**Hand-over after the customer visit: robot vacuum cleaner**

The customer moulds plastic parts for small household appliances and wants a product of its own to fill its presses. It asks for a round robot vacuum cleaner for small flats with hard floors. It is sold cheaply to people buying their first one, so price decides most arguments. Planned volume is 100,000 a year.

What it has to do:
- Pick up dust, hair and crumbs, also along the skirting. Suction 500 Pa; room for 50 g of dust.
- Run for one hour on a charge, drawing 8 W.
- Recharge within five hours from the adapter the customer already buys: 7.5 V, with a 5.5 × 2.1 mm plug.
- Pass under furniture 80 mm off the floor. The body may be 310 mm across at most, to get between chair legs.
- Weigh no more than 1.5 kg, so that anyone can lift it with one hand.
- Cross the flat 2 mm strips between rooms. Thick rugs are not asked for.
- Turn away from whatever it touches, at a push of 5 N or less anywhere on its front, and never drive down the stairs.

It finds its way by turning at obstacles: no map, no app, no dock. The user empties it from above without tools, and can change its battery and wearing parts with a screwdriver. It must pass the household safety standard for vacuum cleaners, IEC 60335-2-2.

Two limits at the plant. The toolroom is small, so moulds with side actions must be few. The assembly line is staffed by people who change with the season: parts should go in one way only, and no mix-up of wires may do damage.

---

## What the floor and the price ask

I take 1.3 kg, or 12.8 N, as the working weight. The hardest regular job is the 2 mm strip, because the smallest wheel meets it. The other cases are a touch on the flank, a stair edge at full speed and a jammed wheel. Positions below are in mm from the body's middle, minus toward the nose.

## Fitting wheels, brushes and bin into one circle

The body is 280 mm round, with two driven wheels, a caster at the nose and a side brush at each front corner.

| Choice | Taken | Alternative, and why it loses |
|---|---|---|
| Axle | 29 mm behind the middle | On the middle it would turn within its own circle, but the wheel wells would start at −66, and the brush dishes reach back to −39 |
| Pick-up | Suction slot with a scraper | A driven roller lifts grit better, but needs a sixth motor and another gear train |
| Dust bin | Between the wheels, above the slot | At the tail, dirty air would first have to pass a blower over 60 mm long |
| Cells | Four AA NiMH, 4.8 V | Two lithium cells in series charge to 8.4 V; the adapter gives 7.5 V |
| Touch sensing | Two switches, lever tips 142 mm apart | One in the middle moves too little on a flank blow (below) |

## Getting enough push to the floor

I estimate the centre of mass 15 mm ahead of the middle. The caster then carries about 4.6 N and each wheel 12.8 × 79 / 123.5 / 2 = 4.1 N.

To roll its 15.4 mm caster roller up a 2 mm edge, the robot needs 4.6 × tan 42° = 4.1 N. Each motor gives 1.5 mN m. Four meshes make 73:1, and with 65 % efficiency that is 0.071 N m, or 2.5 N at a 56 mm tyre. Two wheels give 5.1 N, provided the tyres grip with a friction of 0.62; the strip itself asks for 0.5. Speed is about 0.3 m/s.

Each motor sits on the pivot of a swinging gear case, so its leads hardly flex. A vertical slide would drag them along and could jam. The wheel drops 22 mm when the floor falls away. Its spring gives an estimated 2.5 N at the tyre, less than the 4.1 N it carries. So in steady running the body rides on the upper stops, and its height does not depend on the spring. At full push the drive takes off another 2.5 × 29 / 50 = 1.5 N, leaving less than the wheel weighs, so the spring must be softer.

A jammed wheel is worse than any climb. At 0.3 N m the last mesh carries 0.3 / 0.0115 = 26 N. If one tooth takes that at its tip, the root sees about 90 MPa, more than acetal stands for long. The controller limits the current and switches off within a second; the limit of 1.3 A must come down, or the last gears get wider, and this needs a test.

## From the skirting to the bin

The brushes stand 165 mm apart. Their unbent tips run at a radius of 22 + 62 × cos 38° = 71 mm, 13 mm beyond the body's side. Three meshes of 32:1 turn a 0.9 mN m motor into 0.02 N m, some 0.3 N at the tips. At 167 rpm, one of the three arms passes every 36 mm of travel.

A rubber scraper with wings swept forward gathers dirt over some 120 mm and leads it to the slot. Air goes up through a nozzle, past a flap into the bin, through felt, and along a duct to the blower. The 54 mm impeller at 12,000 rpm has a tip speed of 34 m/s. Its ideal pressure is 1.2 × 34² = 1,390 Pa, so 36 % of that must survive to the slot. The exhaust grille has 922 mm² against the port's 371 mm².

## Turning back at furniture and stairs

The bumper floats on two pins with 4 mm of stroke. A switch lever needs about 3.1 mm, idle gap included. A blow on the flank swings the bumper about the far pin, and the middle then moves only 4 × 116 / 196 = 2.4 mm. Hence one switch a side.

Two springs of 0.14 N/mm, preloaded by 3.6 mm, and two levers trip head-on at 2 × 0.14 × 6.7 + 0.5 = 2.4 N.

Four infrared sensors look down. The front pair sees an edge 26 mm before the trailing caster reaches it. Braking shifts about 1 N from the tyres to the caster, if the centre of mass lies half-way up. At 0.5 × 7.2 / 1.3 = 2.8 m/s² it takes 0.3² / 5.6 = 16 mm, which leaves 10 mm, or 33 ms, to react. A sensor blinded by daylight reads as a drop, which is the safe error.

## An hour from four cells

The pack holds 4.8 V × 1.8 Ah = 8.6 Wh. The fan motor takes 4.5 W of the 8 W. Charging at 0.65 A takes 1.8 × 1.2 / 0.65 = 3.3 h. The pack has a thermistor, a 70 °C cut-out and a resettable fuse; the board has an 8 A fuse above the 7.3 A of all motors stalled.

One main board lies across the front. Its connectors differ by job, except among the low-current switches, so no lead fits where it does harm. Three leads run to the tail over the wheel housings, in moulded forks. Those to the main switch and charging socket keep a loop of slack.

## Pieces for 100,000 a year

At this volume every plastic piece earns a steel mould.

| Pieces | Material | Process | What it asks of the shape |
|---|---|---|---|
| Chassis, top shell, lid, bumper, hatch | ABS | Injection moulding | Walls of 2.2 mm, 1.8 mm in the hatch, with 1° draft; no slides in the chassis, two each in top shell and lid |
| Gear cases, brush boxes, blower, bin | ABS | Injection moulding | Walls of about 1.5 mm, more in the bin; bearing seats moulded in |
| Gears | Acetal and PA6 | Injection moulding | Unlike plastics in every mesh but the wheel train's lightly loaded first |
| Brush hubs | PP | Moulded over nylon tufts | Parting follows the arms |
| Caster carrier, roller | Acetal | Injection moulding | Two slides for the axle's holes; the roller runs dry on its steel pin |
| Tyres, scraper | Natural rubber | Rubber moulding | Parting off the wiping lip |
| Clamp strip | Stainless steel 304 | Stamping | Flat, 0.6 mm |
| Caster pins | C10C steel | Cold heading | Head and shank in one |
| Wheel and bumper springs | Stainless steel 304 | Wire coiling | Hooks on the wheels' springs, closed ends on the bumper's |
| Felt, flap, gaskets, buffer strip | Felt, silicone, foam, EPDM | Die cutting | Flat outlines |

Motors, pack, switches, bronze bushes, gear pins, the lid's magnet and steel disc, connectors and screws are bought. The wheel and brush drives share gears and bushes.

## Building it and opening it again

1. Wheel arms, brush drives, blower, caster and sensors are built as units.
2. The caster is fitted from below. The other units, all but the blower, go into the chassis, which lies open side up, so nothing drops out. Wheel housings hold the arms down.
3. Blower, main board and leads follow; then the top shell is lowered on and screwed from below.
4. The bumper is pushed on from the front and locked by its retaining strip.
5. Pack, hatch, bin and brushes come last.

The bin lifts out under a magnet-held lid. One rounder corner lets bin and filter in one way only. The clamp strip's middle screw stands 5 mm to the left, so its hole would miss by 10 mm if the strip were turned over. The lid carries a steel disc, which the shell's magnet pulls with either pole; a second magnet, glued in wrong way round, would push the lid open. Two screws open the hatch, one frees each brush, and five the scraper.

## Against the brief

| Target | Verdict |
|---|---|
| 80 mm high | Met: 70 mm on its wheels |
| 310 mm across | Met: 281 mm over the buffer strip |
| 1.5 kg | 1.3 kg estimated; to be weighed |
| 500 Pa | To be tested |
| 50 g of dust | Not shown: about 0.2 litre holds 50 g at 0.25 g/cm³ only if packed up to the felt, and half of it lies above the inlet flap. The bin must grow unless the dust packs denser; to be tested with fluff and hair |
| One hour at 8 W | 8.6 / 8 = 1.08 h with new cells, less at so fast a discharge; to be tested, and ageing will eat the margin. Cells of some 2.2 Ah are needed, which charge in 2.2 × 1.2 / 0.65 = 4.1 h |
| Five-hour charge | 3.3 h by calculation, if the adapter gives 0.65 A; the customer has still to be asked |
| Skirting | Tips reach 13 mm past the side; pick-up to be tested |
| 2 mm strip | 5.1 N from the motors against 4.1 N, but no margin if the tyres grip with only 0.5; to be tested with dusty tyres and scraper drag; if they slip, the caster needs a larger roller |
| 5 N touch | 2.4 N head-on; flank estimated at 3.5 N, to be tested |
| Stairs | Missed so far: backing up is blind. Two more sensors must look down behind the wheels, which adds to the price; their seats, what holds them down at the tail, their sockets and the way of their leads have still to be worked out. Just after backing up, the caster still points forward, 10 mm behind the front sensors, while braking from full speed takes 16 mm. So until the caster has swung round, the controller lets the robot only creep at 0.1 m/s, stopping in 0.1² / 5.6 = 1.8 mm; to be tested |
| IEC 60335-2-2 | To be tested |
| Emptying and service | Met for the bin by hand, and for battery, brushes and scraper by screwdriver; missed for the tyres: the axis of the wheel's screw clears the belly by only 1.5 mm, too little for a screwdriver's handle, and the wheel can slide only 1.5 mm inward, not the 5.5 mm that frees it from its shaft. The arms must drop further, and the wheel wells and their openings reach further inward |
| Few side actions | Met: slides in three moulds, for top shell, lid and caster carrier |
| One way in, no harmful mix-up | Met for leads, bin, filter and clamp strip, and for the lid's magnet, which may go in either pole first; its hold on the steel disc is to be tested. Missed for the hinge clamps: turned round they still fit, but leave the pins loose, so each needs a locating rib |
| Low price | Not costed; to be done before moulds are ordered |

These weak spots stay open:
- Heavy grit is pushed along rather than lifted; if crumbs are too, the slot must be narrower.
- Turning on the spot, the body sweeps a radius of 170 mm. Between chair legs 310 mm apart it must back out instead, which needs the sensors behind the wheels.
- At full speed the bumper's springs take 6 of 58 mJ; the rest ends on stops behind the rubber strip, which must be thickened if they crack in a crash test.
- There are no wheel encoders or wheel-drop switches, so a robot stuck with spinning wheels goes unnoticed. Encoders on the driven wheels would not show it either; the caster's roller needs a sensor that sees it turn.
- The axles are not sized for a person stepping on the robot. If they break, the belly lands some 6 mm lower; shells and pack must be tested under an adult's weight for sharp breaks and crushed cells.

The model below doesn't have the two sensors behind the wheels yet. They must be added, and every other change and test named above done, before release.

design.py (build123d, millimetres) builds the pieces and their assembly, and ends with product, the parts list, where each made piece names the folder of its shop programs. Its other words: bodies: what moves as one, the first standing still; joins: how the copies of a body hold; joints: a tree, each at 0 in the pose drawn; stops: copies that meet at the end of a range; couples: gears, screws, belts and cables; followers: pushed along until they touch; springs: their two ends; cables: drawn only; order: each copy with the way it comes from, and how far; show: about six seconds of the product at work; yearly: how many are made in a year; spec: the ratings, loads, sizes and flows of such a product; drives: what moves each axis; tools: tool points with their payload. Part 1 of 3:

FILE: design.py
import math
from functools import cache

from build123d import *

# The robot lies on its lid: x runs to the tail, y to its left, z from the lid to the tyres.

# ---- Body
BODY_R, NOSE_R = 140, 123.5  # side wall; front wall behind the bumper
WALL, THIN, RIB = 2.2, 1.6, 1.2
DRAFT, LEAST, SHUT = 1, 0.6, 4  # on walls; on ribs, bosses and cores; where the mould's halves shut on each other
WALL_R, THIN_R = 1.1, 0.8  # inside corners, half a wall
SEAM, BELLY, CHIN = 41, 62.5, 60.5  # shell joint; belly; belly ahead of the scraper
GROUND = 70  # where the floor is when it runs
RIM = [(139.8, 50.5), (136.5, 54), (133, 54.5), (117, BELLY)]  # bevels from side wall to belly
SHOULDER = [(139.4, 7.5), (134, 2.6), (124, 0)]  # curve from side wall to top
GAP_AT, GAP_ANGLE, GAP = (4.2, 123.5), 29, 7.5  # step of the side wall, and the bumper's gap to it
CHIN_EDGE = [(2.5, 37), (-62, 109)]
WELLS = [(x, s * y) for x, y in ((-105, 47.5), (21, 123), (105.5, 67.5)) for s in (1, -1)]
WELL_D, WELL_FLOOR, SEAL_D, SEAL_Z = 8.5, 22, 12, 54
ROUND_X, ROUND_R, ROUND_TOP, ROUND_EDGE, LABEL = 90.5, 36.5, 63.7, 1, 45
POCKET_ANGLE, POCKET = -44, (127.5, 138.2, 12)  # inner and outer radius, half width
LIP_ARC = 160  # locating lip of the top shell
BIG, SMALL = 2.9, 2.2  # thread-forming screws
PILOT = {BIG: 2.3, SMALL: 1.75}
CLEAR = {BIG: 3.2, SMALL: 2.5}
BOSS = {BIG: 6, SMALL: 4.8}
FORK, FORK_SLOT = (2, 4.6), 1.5  # posts that hold the wires: thickness, width

# ---- Battery
HATCH = (-83, -26, 44)  # front, rear, half width
HATCH_STEP, HATCH_EAR, HATCH_SCREW, HATCH_T, CUP_Z = (-56, -31, 48.8), 6.7, (-44.5, 51.5), 1.8, 55.5
CELL_BAY, CELL_FLOOR, HATCH_BOSS = (-80.6, -28, 41), 43.5, 47
PACK, PACK_Y = (51, 58, 14.8), -11.3  # four AA cells, IEC HR6, side by side; the room on their left takes plug and lead
PACK_RIBS, PLUG_WINDOW = (-77, -32), (25, 13)

# ---- Throat and scraper
THROAT = (-23.2, -9, 31.4)
STRIP = [(1, 37), (-32.5, 74), (-32.5, 61.5), (-9, 35)]  # one half: rear edge, tip, front edge
STRIP_T, STRIP_R, FLANGE_T, BLADE_T, BLADE_DRAFT = 0.6, 0.8, 1, 1.5, 3
BLADE_TIP = GROUND  # the blade thins to a lip of 0.6, which wipes the floor
COLLAR = (4.4, 0.9)  # the strip's screws bear on these, and squeeze the rubber by a tenth
STRIP_SCREWS = [(-3.8, 5), (-25, 59.2), (-25, -59.2)]  # the first stands off the middle, so that the strip fits one way up only
NOZZLE_SCREWS = [(-3.8, 31.3), (-3.8, -31.3)]

# ---- Gears of module 0.5, the same in the wheel and brush drives
MODULE, SHIFT, BACKLASH = 0.5, 0.3, 0.1
PINION, FIRST, SECOND, THIRD, OUTPUT = 13, 30, 36, 42, 46
BOX_T, BOX_H, BOX_SPLIT = 1.5, 14.7, 7.5  # wall, height over all, joint of the wheel's case
GEAR_Z, GEAR_L, GEAR_FACE, GEAR_STUB, PINION_L = 3.4, 8, 3, 0.5, 4.5
GEAR_GATE = 3.3  # the gate of a compound gear lies on a lobe, outside the boss that takes its thrust
PIN_D, PIN_L, RUN = 2, 12, 0.15  # ISO 2338 pins of the gears; running play
SHAFT_FLATS, SHAFT_END, NECK = 4.6, -9, -3
MAIN_BUSH, STUB_BUSH = (6, 9, 4), (5, 8, 2)  # bore, outside, length
SHAFT_D, STUB_D = MAIN_BUSH[0] - RUN, STUB_BUSH[0] - RUN

# ---- Wheels
AXLE = (24, 64)  # x, z, hanging out
TYRE_D, TYRE_Y, TYRE_W, TREAD, BLOCKS = 56, 78.5, 15.5, 2.5, 36
HUB_D, LUGS, LUG_H = 41, 12, 3
CASE_Y, CASE_R, COLLAR_R, SLEEVE_R, JOURNAL_R, PIVOT_D = 94.8, 14.5, 18.3, 15.2, 14, 8
OPENING = (-7.5, 44.8, 56.2, 77, 96.8, 111.3)  # x: front, step, rear; y: inner, step, outer
TRAIN_ANGLES = (217, 220, 195, 190)  # from each gear to the next, axle first
GUARD_ANGLES, GUARD_W = (186, 199, 212), 14
TRAVEL = 26  # swing of the arm
LEVER_R, LEVER_W, LEVER_T = 27, 6, 3  # spring lever
LEVER_NOSE = 3  # carries the lever's eye further out, so that the spring lies level and clear of the housing when the wheel is up
LANE_Y, LANE_X, EYE_FORK, TAIL_FORK = 87, (-30, 27), (-31, 109), (74, 62)  # forks for the leads: over the wheel housings, behind them
WHEEL_WELL = (-37, 48.5, 59, 76.4, 97.2, 111.9)  # as OPENING
ROOF, HOOK_X = 20, 40
HOUSING_SCREWS, HOUSING_FLOORS = [(-42, 100), (0, 71.2), (38, 117.2)], (52, 59, 57)  # and where their holes end
SPRING_D, SPRING_WIRE = 6, 0.6  # 2.5 N at the tyre, which carries 4.1 N: the body rides on the stops

# ---- Side brushes
BRUSH = (-67.5, 82.5)
DISH = [(14.5, 48), (22.5, 52.7), (26.6, 58.6)]  # bowl: edge of its floor, middle, rim
DISH_BLEND, DISH_FLARE = [(27.4, 59.7), (28.4, 60.4)], 33  # from the rim into the belly
DISH_HOLE, BRUSH_HUB_R, BRUSH_TOP = 26.6, 12.5, 59.3
TUFT_AT, TUFT_SLOPE, TUFT_L, TUFT_ROOT, TUFT = (22, 60), 38, 62, 5, (4, 2.2)
SLEEVE, ARMS = (6.4, 4.3), (0, 120, 240)
BRUSH_POSE = {-1: 31, 1: -19}  # right, left
BRUSH_ANGLES = (-70, 215, 160)
DRIVE_SCREWS, DRIVE_CLOSER = [(19, -19.5), (-19.5, -31)], (11.5, 11)  # from the brush
DRIVE_FLOORS = (54.3, 58.5)  # where their holes end

# ---- Caster
CASTER_X, CASTER_WELL, CASTER_FLOOR, TRAIL = -102, 19, 47, 8
HOOD_R, HOOD_SLOPE = 30, 25
ROLLER_D, ROLLER_W, AXLE_L, AXLE_HEAD = 15.4, 14, 20, (3.6, 0.9)
STEM_D, STEM_HEAD, STEM_BOSS, STEM_END = 4, (7, 1.5), 39, 55

# ---- Bumper and sensors
STROKE, LIP_R, RING_Z, LIP_Z = 4, 127.7, 52.8, 56
RING_INSIDE = [(120, RING_Z - 1.8), (135.5, RING_Z - 1.8), (137.2, 49.3), (BODY_R - WALL, SEAM)]
RING_SCREW_R, RING_SCREW_ANGLES = 135.5, (108, 144, 180, 216, 252)
GUIDE_R, GUIDE_ANGLES, GUIDE_D, GUIDE_PLAY, LEDGE_ANGLES = 130.5, (117, 243), 4, 0.25, (175, 185)
GUIDE_RUN, GUIDE_FLARE = 5, 0.8  # a blow on the flank swings the bumper about the far pin, and the near one runs back and inward
RING_BOSS, STOP_W = 7.2, 5.5  # the bosses on the bumper's shoulders end its stroke
BUFFER_Z, BUFFER_H, BUFFER_T, BUFFER_ARC = 17.5, 12, 1, 172
COIL_Y, COIL_Z, COIL_X, COIL_WIRE, COIL_PEG = 50, 36.5, (-126, -114.6), 0.4, (4.4, 4.5)  # return springs
TRIP_AT, TRIP_Z, TRIP_WINDOW = (-98.7, 60), 47, (-110, -95, 58, 72.5)  # bumper switches, their levers square to the stroke
TRIP_PAD = (-108.3, 68, 77.5)  # face and ends of the pad that presses a lever: 0.5 idle, then 11 degrees or more from any side
CLIFF_ANGLES, CLIFF_R, CLIFF, CLIFF_Z = (98.6, 166.7, 193.3, 261.4), 123.2, (7.3, 20), 53.5
EYES, EYE_Z, EYE_LEAD, EYE_PADS = [(0, -5), (0, 5)], 48.6, 1.27, [(-1.7, y) for y in (-2, 0, 2)]

# ---- Top, bin and blower
LID_X, LID_R, LID_REAR, LID_DEPTH, HINGE_BAY = 22, 80, 60, 4.3, 71
GRIP, GRIP_DEPTH = (16.5, 7, 13), 14  # finger pocket: ahead of the lid's edge, under it, half width
HINGE, KNUCKLE, LID_OPEN = (66, 3.25), (8, 40), 100  # x, z; inner and outer face
HINGE_PIN_L, LID_RIBS, LID_EDGE = 16, 9, 0.4  # ISO 8734; ribs to each knuckle; chamfer under the rim
CLAMP_SCREW, CLAMP_Z = (72.5, 49), 8
MAGNET_X, MAGNET = -42, (6, 2)  # it pulls a steel disc of its own size, with less than the 6 N of two magnets; gaskets, bin and lid ask 2 N of it, and at most 3.5 N at the lid's edge opens it
BUTTON_X, BUTTON_D, BUTTON_STEM, BUTTON_SOCKET = -88, 16, 6.4, 4.5
BIN, BIN_FLOOR, BIN_RIM, BIN_LIP, BIN_WALL = (-28.5, 50.1, 54), 50, 5.8, 1.5, 2.4
BIN_FOOT, BIN_BASE, BIN_R, BIN_KEY = -22.6, 1.8, 4.6, 14  # front below the flap's shelf; floor and shelf; corners; the rear left corner
SCOOP, SCOOP_DEPTH = (13, 19), 30  # beside the bin: half length, reach; 16 mm stay clear for a finger
FILTER_Z, FELT_T, FELT_SQUEEZE, FRAME_T, FRAME_TAB = 15.5, 2, 0.4, 2, (30, 1.4)
CATCH_Y, CATCH_Z, CATCH_W, CATCH_T, BARB = 55.6, 16.2, 12, 1, 0.8  # hooks of the bin's cover
PORT, PORT_R, PORT_XS, GASKET_W, GASKET_T, SEAL_FACE = (8.5, 44), 2, (-15.15, 42.65), 3, 3, 52
FLAP_Z, FLAP_T, FLAP_R, FLAP_HOLE, FLAP_LAP = 30, 0.3, 1, 2.6, 1.2
FLAP_PEGS, PEG_D, PEG_HEAD = [(-22.7, y) for y in (-15, 0, 15)], 2.4, (4.4, 1.1)  # at the wall: the flap opens toward the room
FAN_D, FAN_EYE, FAN_BLADES, FAN_BACK, FAN_FRONT = 54, 28, 9, 43.5, 50
BLADE_MIDDLE, STUD_D, SHROUD_T = (20.1, -20), 1.1, 1.1
VOLUTE_R, VOLUTE_STEP, OUTLET = 30.5, 1, (32, -17)
SCROLL_Z, SCROLL_T, MOTOR_SINK = 41, 1.5, 1  # the motor's seat is sunk, so that its screws clear the impeller
SCROLL_SCREWS, FAN_SCREWS = [(-12, 33.4), (-16.5, -35), (32.6, -4.5)], [(12, 39), (12, -42.5)]
GRILLE_Z, GRILLE, GRILLE_PITCH, GRILLE_COUNT = 25, (12, 1.6), (14, 3.6), (8, 6)

# ---- Electrics
ROCKER_ANGLE, ROCKER_Z, ROCKER_R = -46, 31.5, 139.4
CHARGE_ANGLE, CHARGE_WINDOW, CHARGE_Z = -57.5, (19, 12.5, 29), 22  # width, height, middle; board
CHARGE_BOARD, CHARGE_SCREWS, CHARGE_PIN, CHARGE_PLUG = (118, 136, -12, 18), [(130, -8.7), (131.5, 12)], 123.3, (122.5, 12)
BOARD_X, BOARD, BOARD_Z, BOARD_T = -66, (64, 94), 33, 1.6
BOARD_SCREWS = [(x, s * 36) for x in (-76, -39) for s in (1, -1)]
BATTERY_PLUG = (-56, 30)
SOCKETS = {  # on the main board: kind, x, y, turn. All jobs but the switches differ in series or ways, so that no lead fits where it would do harm
    **{f"{name} {side}": (kind, x, s * y, turn) for side, s in (("right", -1), ("left", 1))
       for name, kind, x, y, turn in (("wheel", "PH2", -48, 42.5, 0), ("brush", "EH2", -56.5, 42.5, 0), ("side eye", "PH3", -66, 42.5, 0), ("bumper", "ZH2", -86, 42.5, 0), ("front eye", "PH3", -93.5, 30, 90))},
    "fan": ("XH2", -39, 22, 90), "charge": ("XA2", -39, -11, 90), "switch": ("ZH2", -39, -22, 90)}

# ---- Bought parts, from their catalogues
ROCKER, ROCKER_CUT, ROCKER_RIM, ROCKER_DEPTH, ROCKER_TILT, ROCKER_TABS = (15, 10.5), (13.5, 8.5), 1.5, 10.5, 11, (0, 5)  # KCD11 rocker switch
TRIP, TRIP_PITCH, TRIP_HOLE, TRIP_TABS = (12.8, 6.5, 5.8), 6.5, 2, (-5.08, 0, 5.08)  # subminiature microswitch
TRIP_HINGE, TRIP_REACH, TRIP_LIFT, TRIP_SWING = (-5.4, 5.3), 17, 12.5, 12.5  # its long lever, which switches within 9 degrees
KEY_H, KEY_D, KEY_TRAVEL, KEY_PLAY, KEY_PINS = 13, 3.5, 0.25, 0.3, (6.5, 4.5)  # tactile switch 6 x 6
JACK_FRONT, JACK_AXIS, JACK_SLEEVE, JACK_SIDE = 13.7, 6.5, 6, (4.7, 3)  # DC-005 socket
JST = {"PH2": (2, 2, 5.9, 4.5, 6, 7.8), "PH3": (3, 2, 7.9, 4.5, 6, 7.8), "XH2": (2, 2.5, 7.4, 5.75, 7, 8.8),
       "ZH2": (2, 1.5, 4.5, 3.5, 4.5, 5.6), "EH2": (2, 2.5, 7.5, 3.8, 6, 8.1), "XA2": (2, 2.5, 7.5, 6.4, 7.6, 9.8),
       "VH3": (3, 3.96, 11.8, 8.5, 9.4, 16.5)}  # ways, pitch, length, width, height, height with the plug
CAN_D, CAN_L, CAN_BOSS, CAN_SCREW, CAN_THREAD, CAN_TAB = 24.4, 30.8, (6.45, 1.7), 8.5, 3, 8  # 370 frame: two M3 holes, 17 apart
FLAT_CAN, FLAT_L, FLAT_TAB = (20.1, 15.1), 25, 6.6  # 130 frame
WHEEL_SHAFT, BRUSH_SHAFT, FAN_SHAFT = 7.7, 7.6, 10  # the pinions are pressed flush with their ends, the impeller to the floor of its bore


def polar(r, angle, about=(0, 0)):
    return about[0] + r * math.cos(math.radians(angle)), about[1] + r * math.sin(math.radians(angle))


def turned(point, angle):
    return polar(point[1], angle + 90, polar(point[0], angle))


def both(points):
    return [(x, s * y) for s in (-1, 1) for x, y in points]


def slope(angle):
    return math.tan(math.radians(angle))


def train(teeth, angles):
    """Centres of a gear train, from the output at the origin back to the motor."""
    centres = [(0, 0)]
    for z, angle in zip(teeth, angles):
        centres.append(polar(MODULE * (z + PINION) / 2, angle, centres[-1]))
    return centres


WHEEL_TEETH, BRUSH_TEETH = (OUTPUT, THIRD, SECOND, FIRST), (OUTPUT, THIRD, SECOND)
WHEEL_TRAIN, BRUSH_TRAIN = train(WHEEL_TEETH, TRAIN_ANGLES), train(BRUSH_TEETH, BRUSH_ANGLES)
PIVOT = (AXLE[0] + WHEEL_TRAIN[-1][0], AXLE[1] + WHEEL_TRAIN[-1][1])
ARM = [(x - WHEEL_TRAIN[-1][0], y - WHEEL_TRAIN[-1][1]) for x, y in WHEEL_TRAIN]  # the same, from the pivot
CASE_SCREWS = [(19.5, 18.8), polar(15.7, 56, ARM[0]), (14, -12)]
MOTOR_TURN = TRAIN_ANGLES[-1] - 90
LEVER_EYE = (0, -LEVER_R - LEVER_NOSE)
SPRING_Y, SPRING_Z, SPRING_X = CASE_Y + BOX_SPLIT - LEVER_T / 2, PIVOT[1] - LEVER_R, PIVOT[0] + LEVER_W / 2 - 0.5
SPRING_RUN = (HOOK_X - SPRING_X, 0, LEVER_NOSE)  # from the lever's eye to the hook
SPRING_L = math.hypot(*SPRING_RUN)
DRIVE_Z = DISH[0][1] - WALL
COIL_L = COIL_X[1] - COIL_X[0]
ROLLER_Z = GROUND - ROLLER_D / 2
BOARD_TOP = BOARD_Z - BOARD_T
STRIP_Z = CHIN + COLLAR[1]
WHEEL_Z = TYRE_Y - CASE_Y
FRAME_Z = FILTER_Z + FELT_SQUEEZE - FELT_T
BIN_X = (BIN[0] + BIN[1]) / 2
BIN_STEP = FLAP_Z + BIN_BASE
PACK_X = (CELL_BAY[0] + CELL_BAY[1]) / 2
FAN_MOTOR_Z = SCROLL_Z - SCROLL_T - MOTOR_SINK
STEM_L = STEM_END - STEM_BOSS + 0.3  # pressed to the floor of its bore, the stem leaves this end play
BUFFER_R = BODY_R - (BODY_R - SHOULDER[0][0]) * (SEAM - BUFFER_Z) / (SEAM - SHOULDER[0][1])
RING_SCREWS = [polar(RING_SCREW_R, a) for a in RING_SCREW_ANGLES]
ORIGIN = [(0, 0)]
SUB, CUT = Mode.SUBTRACT, Mode.INTERSECT


# ---- Sketches and features that the mouldings share
def belt(circles, inset=0):
    """The outline that runs anticlockwise round circles (x, y, r); a negative r makes a hollow bend."""
    circles = [(Vector(x, y), r - inset) for x, y, r in circles]
    runs = []
    for (a, ra), (b, rb) in zip(circles, circles[1:] + circles[:1]):
        side = math.degrees(math.atan2((b - a).Y, (b - a).X) - math.acos((ra - rb) / (b - a).length))
        runs.append((a + polar(ra, side), b + polar(rb, side), side))
    edges = []
    for (centre, r), (_, start, a0), (end, onward, a1) in zip(circles, runs[-1:] + runs, runs):
        sweep = (a1 - a0) % 360 if r > 0 else -((a0 - a1) % 360)
        edges += [Edge.make_three_point_arc(start, centre + polar(r, a0 + sweep / 2), end), Edge.make_line(end, onward)]
    return Face(Wire(edges))


def rect(x0, x1, y0, y1, r=0, inset=0):
    x0, x1, y0, y1, r = x0 + inset, x1 - inset, min(y0, y1) + inset, max(y0, y1) - inset, max(r - inset, 0.5) if r else 0
    if not r:
        return poly([(x0, y0), (x1, y0), (x1, y1), (x0, y1)])
    return belt([(x0 + r, y0 + r, r), (x1 - r, y0 + r, r), (x1 - r, y1 - r, r), (x0 + r, y1 - r, r)])


def slab(x0, x1, half, r=0, inset=0):
    return rect(x0, x1, -half, half, r, inset)


def poly(points):
    """A face through points; a pair of points in one place is an arc through the first to the second."""
    edges, here = [], points[0]
    for p in points[1:] + points[:1]:
        arc = isinstance(p[0], tuple)
        if p != here:
            edges.append(Edge.make_three_point_arc(here, *p) if arc else Edge.make_line(here, p))
        here = p[1] if arc else p
    face = Face(Wire(edges))
    return face if face.normal_at().Z > 0 else Face(Wire([e.reversed() for e in edges[::-1]]))


def around(sketch, angles):
    return [sketch.rotate(Axis.Z, a) for a in angles]


def at(sketch, points):
    return [sketch.translate((x, y, 0)) for x, y in points]


def stepped(sizes, r, inset=0):
    """The L-shaped plan of a wheel with its gear case, on the left side."""
    x0, x1, x2, y0, y1, y2 = sizes
    return belt([(x0 + r, y0 + r, r), (x2 - r, y0 + r, r), (x2 - r, y1 - r, r), (x1 + r, y1 + r, -r), (x1 - r, y2 - r, r), (x0 + r, y2 - r, r)], inset)


def pull(sketch, z0, z1, draft=DRAFT, mode=Mode.ADD, pair=False, r=0):
    """Extrudes sketches from z0 to z1, narrowing by the draft; pair: on the other side of the robot too; r rounds the edge at z1."""
    solids = []
    for face in sketch if isinstance(sketch, list) else [sketch]:
        way = (0, 0, abs(z1 - z0))
        solid = Solid.extrude_taper(face, way, draft) if draft else Solid.extrude(face, way)
        solid = solid.fillet(r, solid.faces().sort_by(Axis.Z)[-1].edges()) if r else solid
        solids.append((solid.mirror(Plane.XY) if z1 < z0 else solid).translate((0, 0, z0)))
    add(solids + [s.mirror(Plane.XZ) for s in solids if pair], mode=mode)


def posts(points, d, z0, z1, draft=LEAST, mode=Mode.ADD, r=0):
    """Round bosses, d across at z0, narrowing toward z1; r rounds the edge there."""
    high = abs(z1 - z0)
    planes = [Plane((x, y, z0), x_dir=(0.6, 0.8, 0), z_dir=(0, 0, z1 - z0)) for x, y in points]
    solids = [Solid.make_cone(d / 2, d / 2 - high * slope(draft), high, p) if draft else Solid.make_cylinder(d / 2, high, p) for p in planes]
    add([solid.fillet(r, level(solid, z1)) if r else solid for solid in solids], mode=mode)


def holes(points, d, z0, z1, draft=0, r=0):
    posts(points, d, z0, z1, draft, SUB, r)


def bores(points, d, mouth, floor, lead=0.3, draft=0, mode=SUB):
    """Holes with a lead-in chamfer at their mouth."""
    r, way = d / 2, math.copysign(1, floor - mouth)
    profile = [(0, mouth), (r + lead, mouth), (r, mouth + way * lead), (r - abs(floor - mouth) * slope(draft), floor), (0, floor)]
    add(at(Solid.revolve(Plane.XZ * poly(profile), 360, Axis.Z), points), mode=mode)


def pilots(points, screw_d, mouth, floor, mode=SUB):
    """Cored holes for thread-forming screws."""
    bores(points, PILOT[screw_d], mouth, floor, draft=LEAST, mode=mode)


def spigot(d, root, tip, lead=0.3, about=(0, 0)):
    """An upright journal or pin, chamfered at its tip."""
    spin([(0, root), (d / 2, root), (d / 2, tip - math.copysign(lead, tip - root)), (d / 2 - lead, tip), (0, tip)], about)


def spin(profile, about=(0, 0), mode=Mode.ADD, start=0, arc=360):
    """Revolves a profile of (radius, z) about an upright axis."""
    face = (Plane.XZ * poly(profile)).rotate(Axis.Z, start)
    add(Solid.revolve(face, arc, Axis.Z).translate((*about, 0)), mode=mode)


def rods(starts, way, d, length, mode=Mode.ADD):
    add([Solid.make_cylinder(d / 2, length, Plane(p, z_dir=way)) for p in starts], mode=mode)


def across(sketch, y0, y1, mode=Mode.ADD, angles=(0,)):
    """Extrudes a side view (x, z) from y0 to y1."""
    solid = Solid.extrude((Plane.XZ * sketch).translate((0, y0, 0)), (0, y1 - y0, 0))
    add([solid.rotate(Axis.Z, a) for a in angles], mode=mode)


def outward(sketches, x0, x1, angle=0, mode=SUB):
    """Extrudes end views (y, z) from x0 to x1, turned about the middle of the robot."""
    add([Solid.extrude((Plane.YZ * s).translate((x0, 0, 0)), (x1 - x0, 0, 0)).rotate(Axis.Z, angle) for s in sketches], mode=mode)


def forks(points, foot, seat, tip):
    """Posts with a slot along x, in which wires lie one above the other."""
    thick, wide = FORK
    with BuildPart() as fork:
        pull(slab(-thick / 2, thick / 2, wide / 2), foot, tip, LEAST)
        pull(slab(-thick, thick, FORK_SLOT / 2 + 0.06), tip, seat, LEAST, SUB)
    add(at(fork.part, points))


def edges_where(shape, test):
    """The edges whose points all pass a test of (x, y, z)."""
    return shape.edges().filter_by(lambda edge: all(test(*edge.position_at(u)) for u in (0, 0.25, 0.5, 0.75, 1)))


def level(shape, height):
    return edges_where(shape, lambda x, y, z: abs(z - height) < 0.01)


def inside_corners(shape):
    """The sharp inside edges of a piece."""
    normals = {}
    for face in shape.faces():
        for edge in face.edges().filter_by(lambda edge: edge.length > 1):
            normals.setdefault(edge, []).append(face.normal_at(edge @ 0.5))
    return ShapeList(edge for edge, (a, *b) in normals.items() if b and a.get_angle(b[0]) > 50 and a.cross(b[0]).dot(edge % 0.5) < 0)


def mirrored(piece):
    with BuildPart() as other:
        add(piece)
        mirror(about=Plane.XZ, mode=Mode.REPLACE)
    return other.part


# ---- Chassis
def tail_plan(inset):
    """All that lies behind the step of the side wall."""
    x = lambda y: GAP_AT[0] + (y - GAP_AT[1]) * slope(GAP_ANGLE) + inset / math.cos(math.radians(GAP_ANGLE))
    return poly([(x(112), -112), (x(150), -150), (160, -150), (160, 150), (x(150), 150), (x(112), 112)])


def hatch_plans(inset):
    x0, x1, half = HATCH
    return [slab(x0, x1, half, 2.5, inset), slab(*HATCH_STEP, 3, inset)]


@cache
def dish_form(t):
    leans = ((0.4, 1), (0.7, 0.7), (0.9, 0.4), (0.7, 0.7), (0.5, 0.85))
    floor, middle, rim, blend, lip = [(r + a * t, z - b * t) for (r, z), (a, b) in zip(DISH + DISH_BLEND, leans)]
    mouth = polar(6, DISH_FLARE, lip)
    section = poly([(0, floor[1]), floor, (middle, rim), (blend, lip), mouth, (0, mouth[1])])
    with BuildPart() as dish:
        add(Solid.revolve(Plane.XZ * section, -180, Axis.Z).translate((*BRUSH, 0)))
        for half in (section, section.mirror(Plane.YZ)):
            across(half.translate((BRUSH[0], 0, 0)), BRUSH[1], BRUSH[1] + 45)
    return dish.part


@cache
def belly_form(t):
    """The chassis as a solid, t inside its outer face."""
    low = SEAM - (t > 0)
    (xa, ya), (xb, yb) = CHIN_EDGE
    with BuildPart() as plan:
        posts(ORIGIN, 2 * (NOSE_R - t), low, BELLY + 3, LEAST)
        pull(tail_plan(t), low, BELLY + 3)
    with BuildPart() as form:
        edge = [(BODY_R - t, low)] if t else [(BODY_R - 0.5, SEAM), (BODY_R, SEAM + 0.5)]
        spin([(0, low), *edge, *[(r - t * a, z - t * b) for (r, z), a, b in zip(RIM, (1, 0.5, 0.3, 0.25), (0.4, 0.95, 1, 1))], (0, BELLY - t)], start=180)
        if t == WALL:  # inside the rim's bevels
            fillet(edges_where(form, lambda x, y, z: z > SEAM and math.hypot(x, y) > RIM[2][0]), WALL)
        add(plan.part, mode=CUT)
        r, z = ROUND_R - t - (ROUND_TOP - RIM[0][1]) * slope(2) - ROUND_EDGE, ROUND_TOP - t - ROUND_EDGE
        spin([(0, RIM[0][1]), (ROUND_R - t, RIM[0][1]), (r + ROUND_EDGE, z), (polar(ROUND_EDGE, 45, (r, z)), (r, z + ROUND_EDGE)), (0, z + ROUND_EDGE)], (ROUND_X, 0), start=53)
        pull(poly([(-150, -yb), (xb, -yb), (xa, -ya), (xa, ya), (xb, yb), (-150, yb)]).translate((2.5 + 0.5 * t, 0, 0)), BELLY + 0.5, CHIN - t, 45, SUB)
        if t in (0, WALL):  # the hollow edge of the chin's ramp, on either face
            fillet(level(form, BELLY - t if t else CHIN).filter_by(GeomType.LINE), WALL_R)
        add([dish_form(t), dish_form(t).mirror(Plane.XZ)], mode=SUB)
        if t == WALL:  # roots of the dishes
            fillet(level(form.edges(Select.NEW), CHIN - t).filter_by(GeomType.CIRCLE), WALL_R)
        posts([(CASTER_X, 0)], 2 * (CASTER_WELL + 0.9 * t), BELLY, CASTER_FLOOR - t, DRAFT, SUB, WALL_R + 0.9 * t)
        if t:
            pull(slab(*HATCH, 2.5, -t), BELLY, CHIN - HATCH_T - t, mode=SUB)
            pull(slab(*HATCH_STEP, 3, -t), BELLY, CHIN - HATCH_T - t, mode=SUB)
            holes(both([HATCH_SCREW]), 2 * (HATCH_EAR + t), BELLY, CHIN - HATCH_T - t, DRAFT)
        else:
            pull(hatch_plan(-0.2), BELLY, CHIN - HATCH_T, 0, SUB)
        pull(slab(*CELL_BAY, 2, -0.9 * t), BELLY, CELL_FLOOR - t, mode=SUB, r=WALL_R + 0.9 * t)
        r0, r1, half = POCKET
        pull(around(slab(r0 - 0.8 * t, r1 - 0.6 + 2 * t, half + 0.8 * t, 1), [POCKET_ANGLE]), BELLY, SEAM + 3.5 - t, mode=SUB, r=0 if t else THIN_R)
        if t == WALL:  # root of the pocket
            fillet(form.edges(Select.NEW), THIN_R)
    return form.part


@cache
def hatch_plan(inset):
    with BuildSketch() as plan:
        add(hatch_plans(inset))
        with Locations(*both([HATCH_SCREW])):
            Circle(HATCH_EAR - inset)
        fillet([v for v in plan.vertices() if abs(abs(v.Y) - HATCH[2] + inset) < 0.01 and HATCH_STEP[0] - 1 < v.X < HATCH_STEP[1] + 1], 1.5)
        with Locations((CASTER_X, 0)):
            Circle(CASTER_WELL + 1.2 + inset, mode=SUB)
    return plan.sketch.face()


@cache
def chassis_core():
    """What the core of the mould fills, up to the middle of the wall; ribs and bosses end there."""
    with BuildPart() as core:
        add(belly_form(WALL / 2))
        pull(slab(-200, 200, 200), -20, SEAM, 0)
    return core.part


def cliff_plan(grow, r=0.8):
    return around(slab(CLIFF_R - CLIFF[0] / 2, CLIFF_R + CLIFF[0] / 2, CLIFF[1] / 2, r, -grow), CLIFF_ANGLES)


def duct_plan(inset):
    x, half = PORT_XS[1] - PORT[0] / 2 + 1, PORT[1] / 2 - 1
    return belt([(x, -half, 3), (ROUND_X, 0, FAN_EYE / 2 + 4), (x, half, 3)], inset)


def drive_screws():
    return both([(BRUSH[0] + x, BRUSH[1] + y) for x, y in DRIVE_SCREWS])


def fan_points(points):
    return [(ROUND_X + x, y) for x, y in points]


def trip_windows(grow=0):
    x0, x1, y0, y1 = TRIP_WINDOW
    return [rect(x0, x1, s * y0, s * y1, inset=-grow) for s in (1, -1)]


def trip_pegs():
    return both([(TRIP_AT[0], TRIP_AT[1] + s * TRIP_PITCH / 2) for s in (1, -1)])


def stop_plan():
    """A lug behind the boss on the bumper's left shoulder."""
    x, y = RING_SCREWS[1]
    face = x + RING_BOSS / 2 - (RING_Z - SEAM - WALL) * slope(LEAST) + STROKE
    sides = (y - STOP_W / 2, y + STOP_W / 2)
    return poly([(face, v) for v in sides] + [(-math.sqrt((NOSE_R - 1) ** 2 - v * v), v) for v in sides[::-1]])


def make_chassis():
    top, duct_z = BELLY + 1, SEAL_FACE + SCROLL_T
    with BuildPart() as wheel_well:
        pull(stepped(WHEEL_WELL, 3, -THIN - 0.3), top, PIVOT[1], LEAST)
        pull(stepped(WHEEL_WELL, 3), PIVOT[1], top + 1, LEAST, SUB)
        posts(HOUSING_SCREWS, BOSS[BIG] + 0.4, top, PIVOT[1])
        pull(housing_ties(), top, PIVOT[1], LEAST)
        saddles()
    with BuildPart() as duct:  # from the bin to the blower
        pull(duct_plan(-RIB - 0.3), top, duct_z)
        pull(duct_plan(-RIB - 1.5), top, ROUND_TOP - WALL, 0)  # lies within the floor
        fillet(inside_corners(duct), THIN_R)
        pull(duct_plan(0), duct_z, ROUND_TOP - WALL, mode=SUB, r=THIN_R)
    with BuildPart() as inside:  # ribs and bosses
        add([wheel_well.part, wheel_well.part.mirror(Plane.XZ), duct.part])
        posts(WELLS, WELL_D + 2 * THIN, top, WELL_FLOOR - WALL)
        posts(WELLS[-1:], SEAL_D + 2 * THIN, top, SEAL_Z - THIN)
        pull(around(slab(119, NOSE_R, 2.5), [math.degrees(math.atan2(y, x)) for x, y in WELLS[:2]]), top, SEAM + 0.3, LEAST)
        posts(drive_screws(), BOSS[BIG] + 0.3, top, DRIVE_Z)
        posts(fan_points(FAN_SCREWS), BOSS[BIG] + 0.3, top, duct_z)
        posts(BOARD_SCREWS, BOSS[SMALL] + 0.2, CELL_FLOOR, BOARD_Z)
        posts([(BUTTON_X, 0)], 3.4, CASTER_FLOOR, BOARD_Z)
        posts(STRIP_SCREWS, BOSS[SMALL], top, CHIN - 7)
        posts(both([HATCH_SCREW]), 2 * HATCH_EAR - 2, top, CUP_Z - THIN)
        posts(both([HATCH_SCREW]), BOSS[BIG], CUP_Z, HATCH_BOSS)
        posts([(CASTER_X, 0)], STEM_D + 4, CASTER_FLOOR, STEM_BOSS)
        pull([slab(x - RIB / 2 - 0.1, x + RIB / 2 + 0.1, WHEEL_WELL[3] - 1) for x in (9, 27)] + [rect(9, 27, y - 0.7, y + 0.7) for y in (-50, -17, 17, 50)], top, duct_z + 1, LEAST)
        pull(around(slab(104, BODY_R, 0.75), (-52, -25, -12, 12, 25, 40, 52)), top, duct_z + 1, LEAST)
        pull([rect(TRIP_WINDOW[0], x + 1.5, y - RIB, y + RIB) for x, y in trip_pegs()], top, TRIP_Z, LEAST)
        forks(both([TAIL_FORK]), top, SEAM + 10, SEAM + 3)
        add(chassis_core(), mode=CUT)
    with BuildPart() as windows:  # frames of the cliff sensors
        pull(cliff_plan(1.45), SEAM, top, LEAST)
        spin([(0, SEAM), (RIM[2][0], SEAM), (RIM[2][0], RING_Z), (RIM[3][0], CHIN), (0, CHIN)], mode=CUT)
    with BuildPart() as openings:
        pull(cliff_plan(0.25), SEAM, CLIFF_Z, LEAST)
        pull(around(slab(CLIFF_R - CLIFF[0] / 2 - 0.15, CLIFF_R + CLIFF[0] / 2 + 0.15, CLIFF[1] / 2 - 0.6, 0.6), CLIFF_ANGLES), top, CLIFF_Z - 1, LEAST)
        pull(around(slab(CLIFF_R - CLIFF[0] / 2 - 2, CLIFF_R, 2), CLIFF_ANGLES), SEAM - 1, SEAM + 3.5)  # room for the gate marks of the sensors' holders
        pull(stepped(OPENING, 1), top, BELLY - WALL - 1, pair=True)
        posts(both([BRUSH]), DISH_HOLE, DISH[0][1] + 1, DRIVE_Z - 1, 0)
        pull(slab(*THROAT, 3.2, -0.15), top, CHIN - WALL - 1, 0)
        pull(slab(ROUND_X - LABEL / 2, ROUND_X + LABEL / 2, LABEL / 2 - 0.5, 1.5), ROUND_TOP + 1, ROUND_TOP - 0.4, 0)
        pull(at(slab(-PLUG_WINDOW[0] / 2, PLUG_WINDOW[0] / 2, PLUG_WINDOW[1] / 2, 2), [BATTERY_PLUG]), CELL_FLOOR + 1, CELL_FLOOR - WALL - 1, 0)  # the plug stands 6 proud of it
        pull(trip_windows(0.4), SEAM - 1, TRIP_Z, SHUT)
        spin([(BODY_R - 2.6, SEAM - 1), (BODY_R - 1, SEAM - 1), (BODY_R - 1, SEAM + 1.7), (BODY_R - 2.6, SEAM + 1.7)], start=-LIP_ARC / 2 - 0.5, arc=LIP_ARC + 1)
    with BuildPart() as screw_holes:
        posts(WELLS, WELL_D, top, WELL_FLOOR, LEAST)
        posts(WELLS[-1:], SEAL_D, top, SEAL_Z, DRAFT)  # takes the warranty seal
        posts(both([HATCH_SCREW]), 2 * HATCH_EAR - 5, top, CUP_Z, DRAFT)
        for points, d, z0, z1 in ((WELLS, CLEAR[BIG], WELL_FLOOR + 1, WELL_FLOOR - WALL - 1), (NOZZLE_SCREWS, CLEAR[SMALL], top, CHIN - WALL - 1),
                                  ([(CASTER_X, 0)], STEM_D + RUN, CASTER_FLOOR + 1, STEM_BOSS - 1)):
            posts(points, d, z0, z1, 0)
        for points, d, mouth, floor in ((both([HATCH_SCREW]), BIG, CUP_Z, HATCH_BOSS - 1), (STRIP_SCREWS, SMALL, STRIP_Z, CHIN - 8), *[(both([p]), BIG, PIVOT[1], z) for p, z in zip(HOUSING_SCREWS, HOUSING_FLOORS)],
                                        *[(both([(BRUSH[0] + x, BRUSH[1] + y)]), BIG, DRIVE_Z, z) for (x, y), z in zip(DRIVE_SCREWS, DRIVE_FLOORS)],
                                        (fan_points(FAN_SCREWS), BIG, duct_z, BELLY - THIN), (BOARD_SCREWS, SMALL, BOARD_Z, CELL_FLOOR - THIN)):
            pilots(points, d, mouth, floor, Mode.ADD)
    with BuildPart() as fittings:  # lugs that guide and stop the bumper, pegs of its switches, ribs for the cells
        pull(around(slab(NOSE_R - 1, GUIDE_R + 4, 8.5, 2), GUIDE_ANGLES) + around(slab(NOSE_R - 1, GUIDE_R + 1, 3.5, 1), LEDGE_ANGLES), SEAM, SEAM + WALL, 0)
        x, y = polar(GUIDE_R, GUIDE_ANGLES[0])
        r, flare = GUIDE_D / 2 + GUIDE_PLAY, GUIDE_FLARE / 2
        pull(belt([(x + GUIDE_PLAY, y, r), (x + GUIDE_RUN - GUIDE_PLAY - flare, y - flare, r + flare)]), SEAM - 1, SEAM + WALL + 1, 0, SUB, pair=True)
        pull(stop_plan(), SEAM, SEAM + WALL, 0, pair=True)
        posts(trip_pegs(), TRIP_HOLE - 0.1, TRIP_Z + 0.5, TRIP_Z - 5, 0)
        pull([rect(x - 0.7, x + 0.7, PACK_Y + PACK[1] / 2 + 0.3, CELL_BAY[2] + 0.5) for x in PACK_RIBS], CELL_FLOOR - 0.5, CELL_FLOOR + 9)
    with BuildPart() as chassis:
        add(belly_form(0))
        add(belly_form(WALL), mode=SUB)
        add(inside.part)
        add(windows.part)
        # roots of the bosses, the cell bay, the dishes, the caster's well and the sensors' frames
        corners = inside_corners(chassis)
        caster = edges_where(corners, lambda x, y, z: abs(z - CHIN + WALL) < 0.01 and math.hypot(x - CASTER_X, y) < CASTER_WELL + WALL)
        frames = edges_where(corners, lambda x, y, z: x < GAP_AT[0] + 1 and math.hypot(x, y) > NOSE_R - 0.5)
        ledges = level(corners, CHIN - HATCH_T - WALL) + level(corners, DISH[0][1] - WALL)
        bosses = corners.filter_by(lambda edge: edge.is_closed) - level(corners, BELLY - WALL)
        fillet(corners.filter_by(lambda edge: edge in bosses + ledges + caster + frames), THIN_R)
        # roots of the ribs and walls on the belly, but for the wheels' openings
        roots = level(inside_corners(chassis), BELLY - WALL)
        by_wheels = edges_where(roots, lambda x, y, z: x < WHEEL_WELL[2] + 1 and WHEEL_WELL[3] - 1 < abs(y) < WHEEL_WELL[5] + 1)
        fillet(roots.filter_by(lambda edge: edge not in by_wheels and (edge.geom_type == GeomType.LINE or edge.length < 15)), THIN_R)
        posts(STRIP_SCREWS + NOZZLE_SCREWS, COLLAR[0], CHIN - 0.5, STRIP_Z, 0)
        add(openings.part, mode=SUB)
        add(screw_holes.part, mode=SUB)
        add(fittings.part)
    return chassis.part


def make_battery_hatch():
    ears = both([HATCH_SCREW])
    with BuildPart() as hatch:
        pull(hatch_plan(0.3), CHIN - HATCH_T, CHIN, 0)  # 0.5 clear of its recess, for the gate's mark
        posts(ears, 2 * HATCH_EAR - 5.5, CHIN - 1, CUP_Z, DRAFT)
        holes(ears, 6, CHIN + 0.1, CUP_Z + 1.5, DRAFT)
        holes(ears, CLEAR[BIG], CHIN, CUP_Z - 1)
        pull([rect(CELL_BAY[0] + 3, CELL_BAY[1] - 3, PACK_Y + y - 0.6, PACK_Y + y + 0.6) for y in (-21, -7, 7, 21)], CHIN - 1, CELL_FLOOR + PACK[2], 0)  # bear on the cells
    return hatch.part


def port_plan(x, grow=0):
    return slab(x - PORT[0] / 2, x + PORT[0] / 2, PORT[1] / 2, PORT_R, -grow)


def nozzle_form(t):
    """The funnel from the throat to the bin's inlet, t inside its outer face."""
    mouth, x, rim = slab(*THROAT, 3.2, t), PORT_XS[0], 1.4 - t
    port = slab(x - PORT[0] / 2 - rim, x + PORT[0] / 2 + rim, PORT[1] / 2 + 2 * rim, PORT_R + rim)
    with BuildPart() as form:
        loft([mouth.translate((0, 0, CHIN - WALL)), port.translate((0, 0, SEAL_FACE))], ruled=True)
        pull(mouth, CHIN - WALL, CHIN, 0)
    return form.part


def make_nozzle():
    z = CHIN - WALL
    with BuildPart() as nozzle:
        add(nozzle_form(0))
        pull(belt([(THROAT[1] - 0.4, 22, 0.6), (*NOZZLE_SCREWS[0], 3.2), (THROAT[1] - 3, 29, 0.6)]), z, z - 1.4, 0, pair=True)
        posts(NOZZLE_SCREWS, BOSS[SMALL], z, SEAL_FACE + 0.4)
        add(nozzle_form(1.4), mode=SUB)
        pilots(NOZZLE_SCREWS, SMALL, z, SEAL_FACE - 1)
    return nozzle.part


def halves_joined(points):
    return points + [(x, -y) for x, y in points[::-1]]


def strip_plan():
    return fillet_all(poly(halves_joined(STRIP)), STRIP_R)


def fillet_all(face, r):
    return face.fillet_2d(r, face.vertices())


def make_clamp_strip():
    with BuildPart() as strip:
        pull(strip_plan(), 0, STRIP_T, 0)
        chamfer(level(strip, STRIP_T), 0.2)
        holes(STRIP_SCREWS + NOZZLE_SCREWS, CLEAR[SMALL], -1, 2)
    return strip.part


def make_scraper():
    (xa, ya), (xb, yb) = STRIP[2:]
    lean = BLADE_T * math.hypot(xb - xa, ya - yb) / (xb - xa)
    front = [(xa, ya - lean), (xb - BLADE_T, yb - lean + BLADE_T * (ya - yb) / (xb - xa))]
    with BuildPart() as scraper:
        pull(poly(halves_joined(STRIP[:2] + front)), CHIN, CHIN + FLANGE_T, 0)
        pull(poly(halves_joined([STRIP[3], STRIP[2]] + front)), CHIN + FLANGE_T, BLADE_TIP, BLADE_DRAFT)
        holes(STRIP_SCREWS + NOZZLE_SCREWS, COLLAR[0] + 0.2, CHIN - 1, STRIP_Z + 1)
    return scraper.part


# ---- Top shell, lid and button
def shoulder(t):
    (r0, z0), (r1, z1), (r2, z2) = SHOULDER
    return [(r0 - t, z0 + 0.45 * t), ((r1 - 0.5 * t, z1 + 0.87 * t), (r2, z2 + t))]


def lid_plan(inset):
    r, x = LID_R - inset, LID_REAR - inset
    half = math.sqrt(r * r - (x - LID_X) ** 2)
    return poly([(x, -half), (x, half), ((LID_X - r, 0), (x, -half))])


@cache
def shell_form(t):
    """The top shell as a solid, t inside its outer face."""
    high, bay = SEAM + (t > 0), 0.8 * t
    with BuildPart() as form:
        spin([(0, high), (BODY_R - t, high), *shoulder(t), (0, t)], start=180)
        if t == WALL:  # inside the shoulder
            fillet(level(form, shoulder(t)[0][1]), WALL)
        pull(tail_plan(t), high, -1, mode=CUT)
        if t == WALL:  # behind the step of the side wall
            fillet(form.edges(Select.NEW).filter_by(lambda edge: abs(edge.center().Y) > 112 and edge.center().Z < SEAM), WALL_R)
        r, z = NOSE_R - 0.7 - t - WALL_R, t + WALL_R
        corner = [(r + WALL_R, z), (polar(WALL_R, -45, (r, z)), (r, t))] if t else [(NOSE_R - 0.7, 1), (NOSE_R - 1.7, 0)]  # round inside, chamfered outside
        spin([(0, high), (NOSE_R - t, high), *corner, (0, t)])
        pull(lid_plan(-0.4 - 0.9 * t), -1, LID_DEPTH + 0.9 * t, mode=SUB)
        pull(slab(LID_REAR - 5, LID_REAR + 1.3 + 0.9 * t, HINGE_BAY + 0.9 * t), -1, LID_DEPTH + 0.9 * t, mode=SUB)
        if not t:  # floor of the lid's recess; foot of the side wall's step
            fillet(level(form, LID_DEPTH), THIN_R)
            fillet(edges_where(form, lambda x, y, z: abs(x - GAP_AT[0]) < 0.5 and abs(y) > NOSE_R - 2), WALL_R)
        pull(slab(LID_X - LID_R - GRIP[0], LID_X - LID_R + GRIP[1], GRIP[2], 5, -0.9 * t), -1, GRIP_DEPTH + 0.9 * t, mode=SUB, r=WALL_R + 0.9 * t)  # a finger hooks under the lid's rim
        if t == WALL:  # where the lid's recess and the finger pocket leave the top
            fillet(edges_where(form, lambda x, y, z: abs(z - t) < 0.01 and math.hypot(x, y) < NOSE_R - 10), WALL_R)
        bay_room(bay, SUB)
        pull(scoop_plan(bay), LID_DEPTH, SCOOP_DEPTH + bay, mode=SUB, pair=True, r=THIN_R + bay)
        if t == WALL:  # where the bay and the scoops leave the lid's recess, and the scoops the bay
            mouth = edges_where(form, lambda x, y, z: abs(z - LID_DEPTH - 0.9 * t) < 0.01 and BIN[0] - 4 < x < BIN[1] + 4 and math.hypot(x - LID_X, y) < LID_R)
            scoops = edges_where(form, lambda x, y, z: abs(abs(y) - BIN[2] - 2.7) < 0.35 and abs(x - BIN_X) < SCOOP[0] + t)
            fillet(mouth + scoops, WALL_R)
    return form.part


def keyed_plan(front, inset):
    """Plan of the bin, its bay and its filter. One corner is rounder than the rest, so that each goes in one way only."""
    _, rear, half = BIN
    return belt([(front + BIN_R, half - BIN_R, BIN_R), (front + BIN_R, BIN_R - half, BIN_R), (rear - BIN_R, BIN_R - half, BIN_R), (rear - BIN_KEY, half - BIN_KEY, BIN_KEY)], inset)


def bay_room(grow, mode=Mode.ADD):
    for front, floor in ((BIN[0], BIN_STEP), (BIN_FOOT, BIN_FLOOR)):
        pull(keyed_plan(front, -0.4 - (BIN_FLOOR - LID_DEPTH) * slope(DRAFT) - grow), LID_DEPTH, floor + 0.3 + grow, mode=mode, r=THIN_R + grow)


def scoop_plan(grow):
    return rect(BIN_X - SCOOP[0], BIN_X + SCOOP[0], BIN[2] - 8, BIN[2] + SCOOP[1], 7, -grow)


def grille():
    (w, h), (py, pz), (ny, nz) = GRILLE, GRILLE_PITCH, GRILLE_COUNT
    return at(rect(-w / 2, w / 2, -h / 2, h / 2), [((i - (ny - 1) / 2) * py, GRILLE_Z + (k - (nz - 1) / 2) * pz) for i in range(ny) for k in range(nz)])


def lead_notches(mode):
    """Ways through the nose for the cliff sensors' leads."""
    pull(around(slab(NOSE_R - 4, NOSE_R + 1, 8), CLIFF_ANGLES), SEAM + 1, SEAM - 9, 3, mode)


def side_window(high, wide, z, floor, angle):
    # the front jamb is splayed, so that a slide draws out square to the side
    x, y = turned((floor, -wide / 2), angle)
    pull(poly([(x, y), (x, y - 8), turned((floor + 8, wide / 2), angle), turned((floor, wide / 2), angle)]), z - high / 2, z + high / 2, 0, SUB)


def charge_points(points):
    return [turned(p, CHARGE_ANGLE) for p in points]

def make_top_shell():
    hx, hz = HINGE
    with BuildPart() as bay:
        bay_room(THIN)
        pull(slab(-200, 200, 200), 0, SEAM - 1, 0, SUB)
        bay_room(0, SUB)
        pull([port_plan(x, GASKET_W + 0.2) for x in PORT_XS], BIN_FLOOR - 1, SEAL_FACE + 1, 0, SUB)
        holes([(BIN_X, 0)], 6, BIN_FLOOR - 1, SEAL_FACE + 1)  # room for the bin's gate mark
    with BuildPart() as keepers:  # ribs that keep the bumper's switches on their pegs
        pull(rect(TRIP_WINDOW[0], TRIP_AT[0], TRIP_AT[1] + 2.1, TRIP_AT[1] + 3.9), 0, SEAM, LEAST, pair=True)
        add(shell_form(WALL / 2), mode=CUT)
    with BuildPart() as shell:
        add(shell_form(0))
        add(shell_form(WALL), mode=SUB)
        add([bay.part, keepers.part])
        # seats and pegs of the bumper's springs
        half = SPRING_D / 2 + 0.3
        pull(poly([(COIL_X[1], COIL_Y - half), polar(NOSE_R - 1, 157.5), polar(NOSE_R - 1, 154.2), (COIL_X[1], COIL_Y + half)]), SEAM, COIL_Z - half, LEAST, pair=True)
        rods([(COIL_X[1] + 0.5, s * COIL_Y, COIL_Z) for s in (1, -1)], (-1, 0, 0), COIL_PEG[0], COIL_PEG[1] + 0.5)
        spin([(BODY_R - 2, SEAM - 0.5), (BODY_R - 1.15, SEAM - 0.5), (BODY_R - 1.15, SEAM + 1.5), (BODY_R - 2, SEAM + 1.5)], start=-LIP_ARC / 2, arc=LIP_ARC)
        # bosses
        posts(WELLS, BOSS[BIG] + 0.4, WALL - 0.5, WELL_FLOOR - WALL)
        pilots(WELLS, BIG, WELL_FLOOR - WALL, WALL + 1)
        posts(charge_points(CHARGE_SCREWS), BOSS[SMALL] + 0.2, WALL + 0.5, CHARGE_Z)
        pilots(charge_points(CHARGE_SCREWS), SMALL, CHARGE_Z, CHARGE_Z - 10)
        posts(both([CLAMP_SCREW]), BOSS[SMALL], WALL - 0.5, CLAMP_Z)
        pilots(both([CLAMP_SCREW]), SMALL, CLAMP_Z, WALL - 0.2)
        cheeks = ((LID_REAR + 2.5, hx - 1.05), (hx + 1.05, hx + 2.45))  # of the pins' cradles; the front one takes the push on the open lid
        pull([rect(x0, x1, KNUCKLE[1] + 0.5, CLAMP_SCREW[1] + 5) for x0, x1 in cheeks], WALL - 0.5, hz + 1.9, 0, pair=True)
        pull(rect(LID_REAR - 2, hx + hz / slope(90 - LID_OPEN / 2), KNUCKLE[0] - 0.3, KNUCKLE[1] + 0.3), -1, 2 * hz + 1, 0, SUB, pair=True)
        posts([(MAGNET_X, 0)], MAGNET[0] + 3, LID_DEPTH + 1, LID_DEPTH + MAGNET[1] + 1.4)
        bores([(MAGNET_X, 0)], MAGNET[0] + 0.1, LID_DEPTH, LID_DEPTH + MAGNET[1])
        posts([(BUTTON_X, 0)], BUTTON_D + 4.4, WALL - 0.5, 5)
        bores([(BUTTON_X, 0)], BUTTON_D + 0.4, 5, -1, 0.8)
        motors = both([(BRUSH[0] + BRUSH_TRAIN[-1][0], BRUSH[1] + BRUSH_TRAIN[-1][1])])
        posts(motors, 4, WALL - 0.5, DRIVE_Z - BOX_H - FLAT_L - 1.9)  # keep the brush motors in their cradles
        corners = inside_corners(shell)
        upright = corners.filter_by(lambda edge: edge.bounding_box().size.Z > SEAM / 2 and abs(edge.center().Y) < TRIP_AT[1] + 3)  # inboard of the keepers
        pocket = edges_where(corners, lambda x, y, z: abs(x - LID_X + LID_R) < GRIP[1] + WALL and abs(y) < GRIP[2] + WALL and z > WALL)  # the finger pocket's root
        fillet(level(corners, WALL).filter_by(lambda edge: edge.is_closed) + upright + pocket, THIN_R)
        lead_notches(SUB)
        # openings in the side wall
        outward(grille(), 110, BODY_R + 1)
        w, h, z = CHARGE_WINDOW
        side_window(h, w - 1.5, z, BODY_R - WALL - 0.7, CHARGE_ANGLE)
        side_window(*ROCKER_CUT, ROCKER_Z, BODY_R - WALL - 0.4, ROCKER_ANGLE)
        side_window(ROCKER[0] + 0.4, ROCKER[1] + 0.4, ROCKER_Z, ROCKER_R, ROCKER_ANGLE)
    return shell.part


def make_lid():
    hx, hz = HINGE
    with BuildPart() as lid:
        pull(lid_plan(0), LID_DEPTH, 0)
        chamfer(level(lid, LID_DEPTH), LID_EDGE)  # clears the round corner of its recess
        pull(lid_plan(THIN), LID_DEPTH + 0.1, WALL, mode=SUB)
        ribs = [KNUCKLE[0] + RIB + k * (KNUCKLE[1] - KNUCKLE[0] - 2 * RIB) / (LID_RIBS - 1) for k in range(LID_RIBS)]  # they also press the bin onto its gaskets
        pull([rect(LID_X - math.sqrt((LID_R - 1) ** 2 - y * y), LID_REAR - 1, y - RIB / 2, y + RIB / 2) for y in ribs], WALL - 0.5, LID_DEPTH, 0, pair=True)
        pull([slab(x - RIB / 2, x + RIB / 2, ribs[-1]) for x in PORT_XS], WALL - 0.5, LID_DEPTH, 0)
        posts([(MAGNET_X, 0)], MAGNET[0] + 2.6, WALL - 0.5, LID_DEPTH)
        bores([(MAGNET_X, 0)], MAGNET[0] + 0.1, LID_DEPTH, LID_DEPTH - MAGNET[1])
        knuckle = poly([(LID_REAR - 1, 0), (hx, 0), ((hx + hz, hz), (hx, 2 * hz)), (hx - hz, LID_DEPTH), (LID_REAR - 1, LID_DEPTH)])
        for s in (1, -1):
            across(knuckle, s * KNUCKLE[0], s * KNUCKLE[1])
            rods([(hx, s * KNUCKLE[1], hz)], (0, -s, 0), PIN_D - 0.03, HINGE_PIN_L / 2, SUB)
        pull([rect(LID_REAR + 1, hx + 1.5, y - 3.5, y + 3.5, 1) for y in (KNUCKLE[0] + 6.5, KNUCKLE[0] + 17)], 2 * hz, WALL, mode=SUB, pair=True)
    return lid.part


def make_hinge_clamp():
    x = HINGE[0] - CLAMP_SCREW[0]
    with BuildPart() as clamp:
        pull(slab(x - 1.5, 3, 6, 1.5), CLAMP_Z, CLAMP_Z + THIN, 0)
        pull(slab(x - 0.95, x + 0.95, 5.5), CLAMP_Z, HINGE[1] + PIN_D / 2 + 0.1)
        pull(slab(x - 0.8, x + 0.8, 0.8), CLAMP_Z, HINGE[1] - 0.6)  # keeps the pin from walking out
        holes(ORIGIN, CLEAR[SMALL], CLAMP_Z - 1, CLAMP_Z + 2)
    return clamp.part


def make_button():
    """It stands on the start key's plunger while the shells are closed."""
    foot, r = BOARD_TOP - KEY_H - KEY_PLAY, BUTTON_D / 2
    with BuildPart() as button:
        spin([(0, 0.2), (r - 0.7, 0.2), (r - 0.08, 0.8), (r, 5), (r + 2, 5), (r + 2, 6.2), (r - 1.3, 6.2), (r - 1.4, 2), (0, 2)])
        posts(ORIGIN, BUTTON_STEM, 1.5, foot + BUTTON_SOCKET)
        bores(ORIGIN, KEY_D + 0.2, foot + BUTTON_SOCKET, foot)
        holes(ORIGIN, KEY_D - 0.6, foot, 2, LEAST)
    return button.part


# ---- Bumper
def bumper_plan(z0, z1, ahead=0, mode=CUT):
    """Keeps what lies ahead of the gap."""
    x = lambda y: GAP_AT[0] - GAP - ahead + (y - GAP_AT[1]) * slope(GAP_ANGLE)
    pull(poly(halves_joined([(-160, 150), (x(150), 150), (x(112), 112)])), z0, z1, LEAST, mode)


def end_ribs(thick):
    """Stock for a rib inside each end of the bumper; the mould's halves shut on its slope."""
    r = BODY_R - WALL - 0.3
    with BuildPart() as ribs:
        spin([(r, SEAM), (r - SEAM * slope(SHUT), 0), (BODY_R, 0), (BODY_R, SEAM)], start=180)
        bumper_plan(SEAM, -1, thick, SUB)
    return ribs.part


def bumper_inside():
    (r0, z0), (r1, z1), _ = SHOULDER
    return [(LIP_R, 0.6 + WALL), ((r1 - 1, z1 + 1.9), (r0 - WALL, z0 + 0.9)), (BODY_R - WALL, SEAM)]


def make_bumper():
    (r0, z0), (r1, z1), _ = SHOULDER
    with BuildPart() as form:
        spin([(LIP_R + 0.5, SEAM + 1), (BODY_R - 1, SEAM + 1), (r0 - 1, z0 + 0.5), (r1 - 0.5, z1 + 1), (LIP_R + 0.5, 1.8)])
    with BuildPart() as inside:  # bosses, ribs that ride on the chassis's lugs, and cradles for the springs
        posts(RING_SCREWS, BOSS[SMALL] - 0.1, 0, SEAM)
        pull(around(slab(RING_SCREW_R, BODY_R, 1.3), RING_SCREW_ANGLES), 0, SEAM, LEAST)
        pull(around(slab(LIP_R + 0.7, BODY_R, 0.9), LEDGE_ANGLES) + [f for y in (-5, 5) for f in around(rect(LIP_R + 0.7, BODY_R, y - 0.9, y + 0.9), GUIDE_ANGLES)], 0, SEAM - 0.2, LEAST)
        seat, cheek = COIL_X[0], SPRING_D / 2 + 1.1
        pull([rect(-BODY_R, seat + (SEAM - 1) * slope(LEAST), COIL_Y - RIB, COIL_Y + RIB)] + [rect(-BODY_R, seat + 3, COIL_Y + s * cheek - 1, COIL_Y + s * cheek + 1) for s in (1, -1)], 0, SEAM - 0.2, LEAST, pair=True)
        pull(rect(-BODY_R, seat + 3, COIL_Y - 0.9, COIL_Y + 0.9), 0, COIL_Z - SPRING_D / 2 - 0.3, LEAST, pair=True)
        add(form.part, mode=CUT)
    with BuildPart() as ends:
        add(end_ribs(THIN))
        add(form.part, mode=CUT)
    with BuildPart() as bumper:
        spin([*bumper_inside(), (BODY_R, SEAM), (r0, z0), ((r1, z1), (LIP_R, 0.6))])
        add(ends.part)
        bumper_plan(SEAM, -1)
        add(inside.part)
        pilots(RING_SCREWS, SMALL, SEAM, SEAM - 12)
    return bumper.part


def ring_inside(grow):
    """Plans that the retaining strip keeps clear of: the sensors' frames, over the bumper's stroke."""
    r, half = CLIFF_R + CLIFF[0] / 2 + 2.3, CLIFF[1] / 2 + 1.6
    bays = []
    for a in CLIFF_ANGLES:
        corners = [turned(p, a) for p in ((r - 13, -half - 5), (r - 2, -half + 1.5), (r - 2, half - 1.5), (r - 13, half + 5))]
        ahead = [k for k in range(4) if abs(a - 180) < 45 or (k > 1) == (a < 180)]
        bays.append(belt([(x - STROKE * (k in ahead), y + 0, 2 + (abs(a - 180) > 45)) for k, (x, y) in enumerate(corners)], -grow))
    return bays
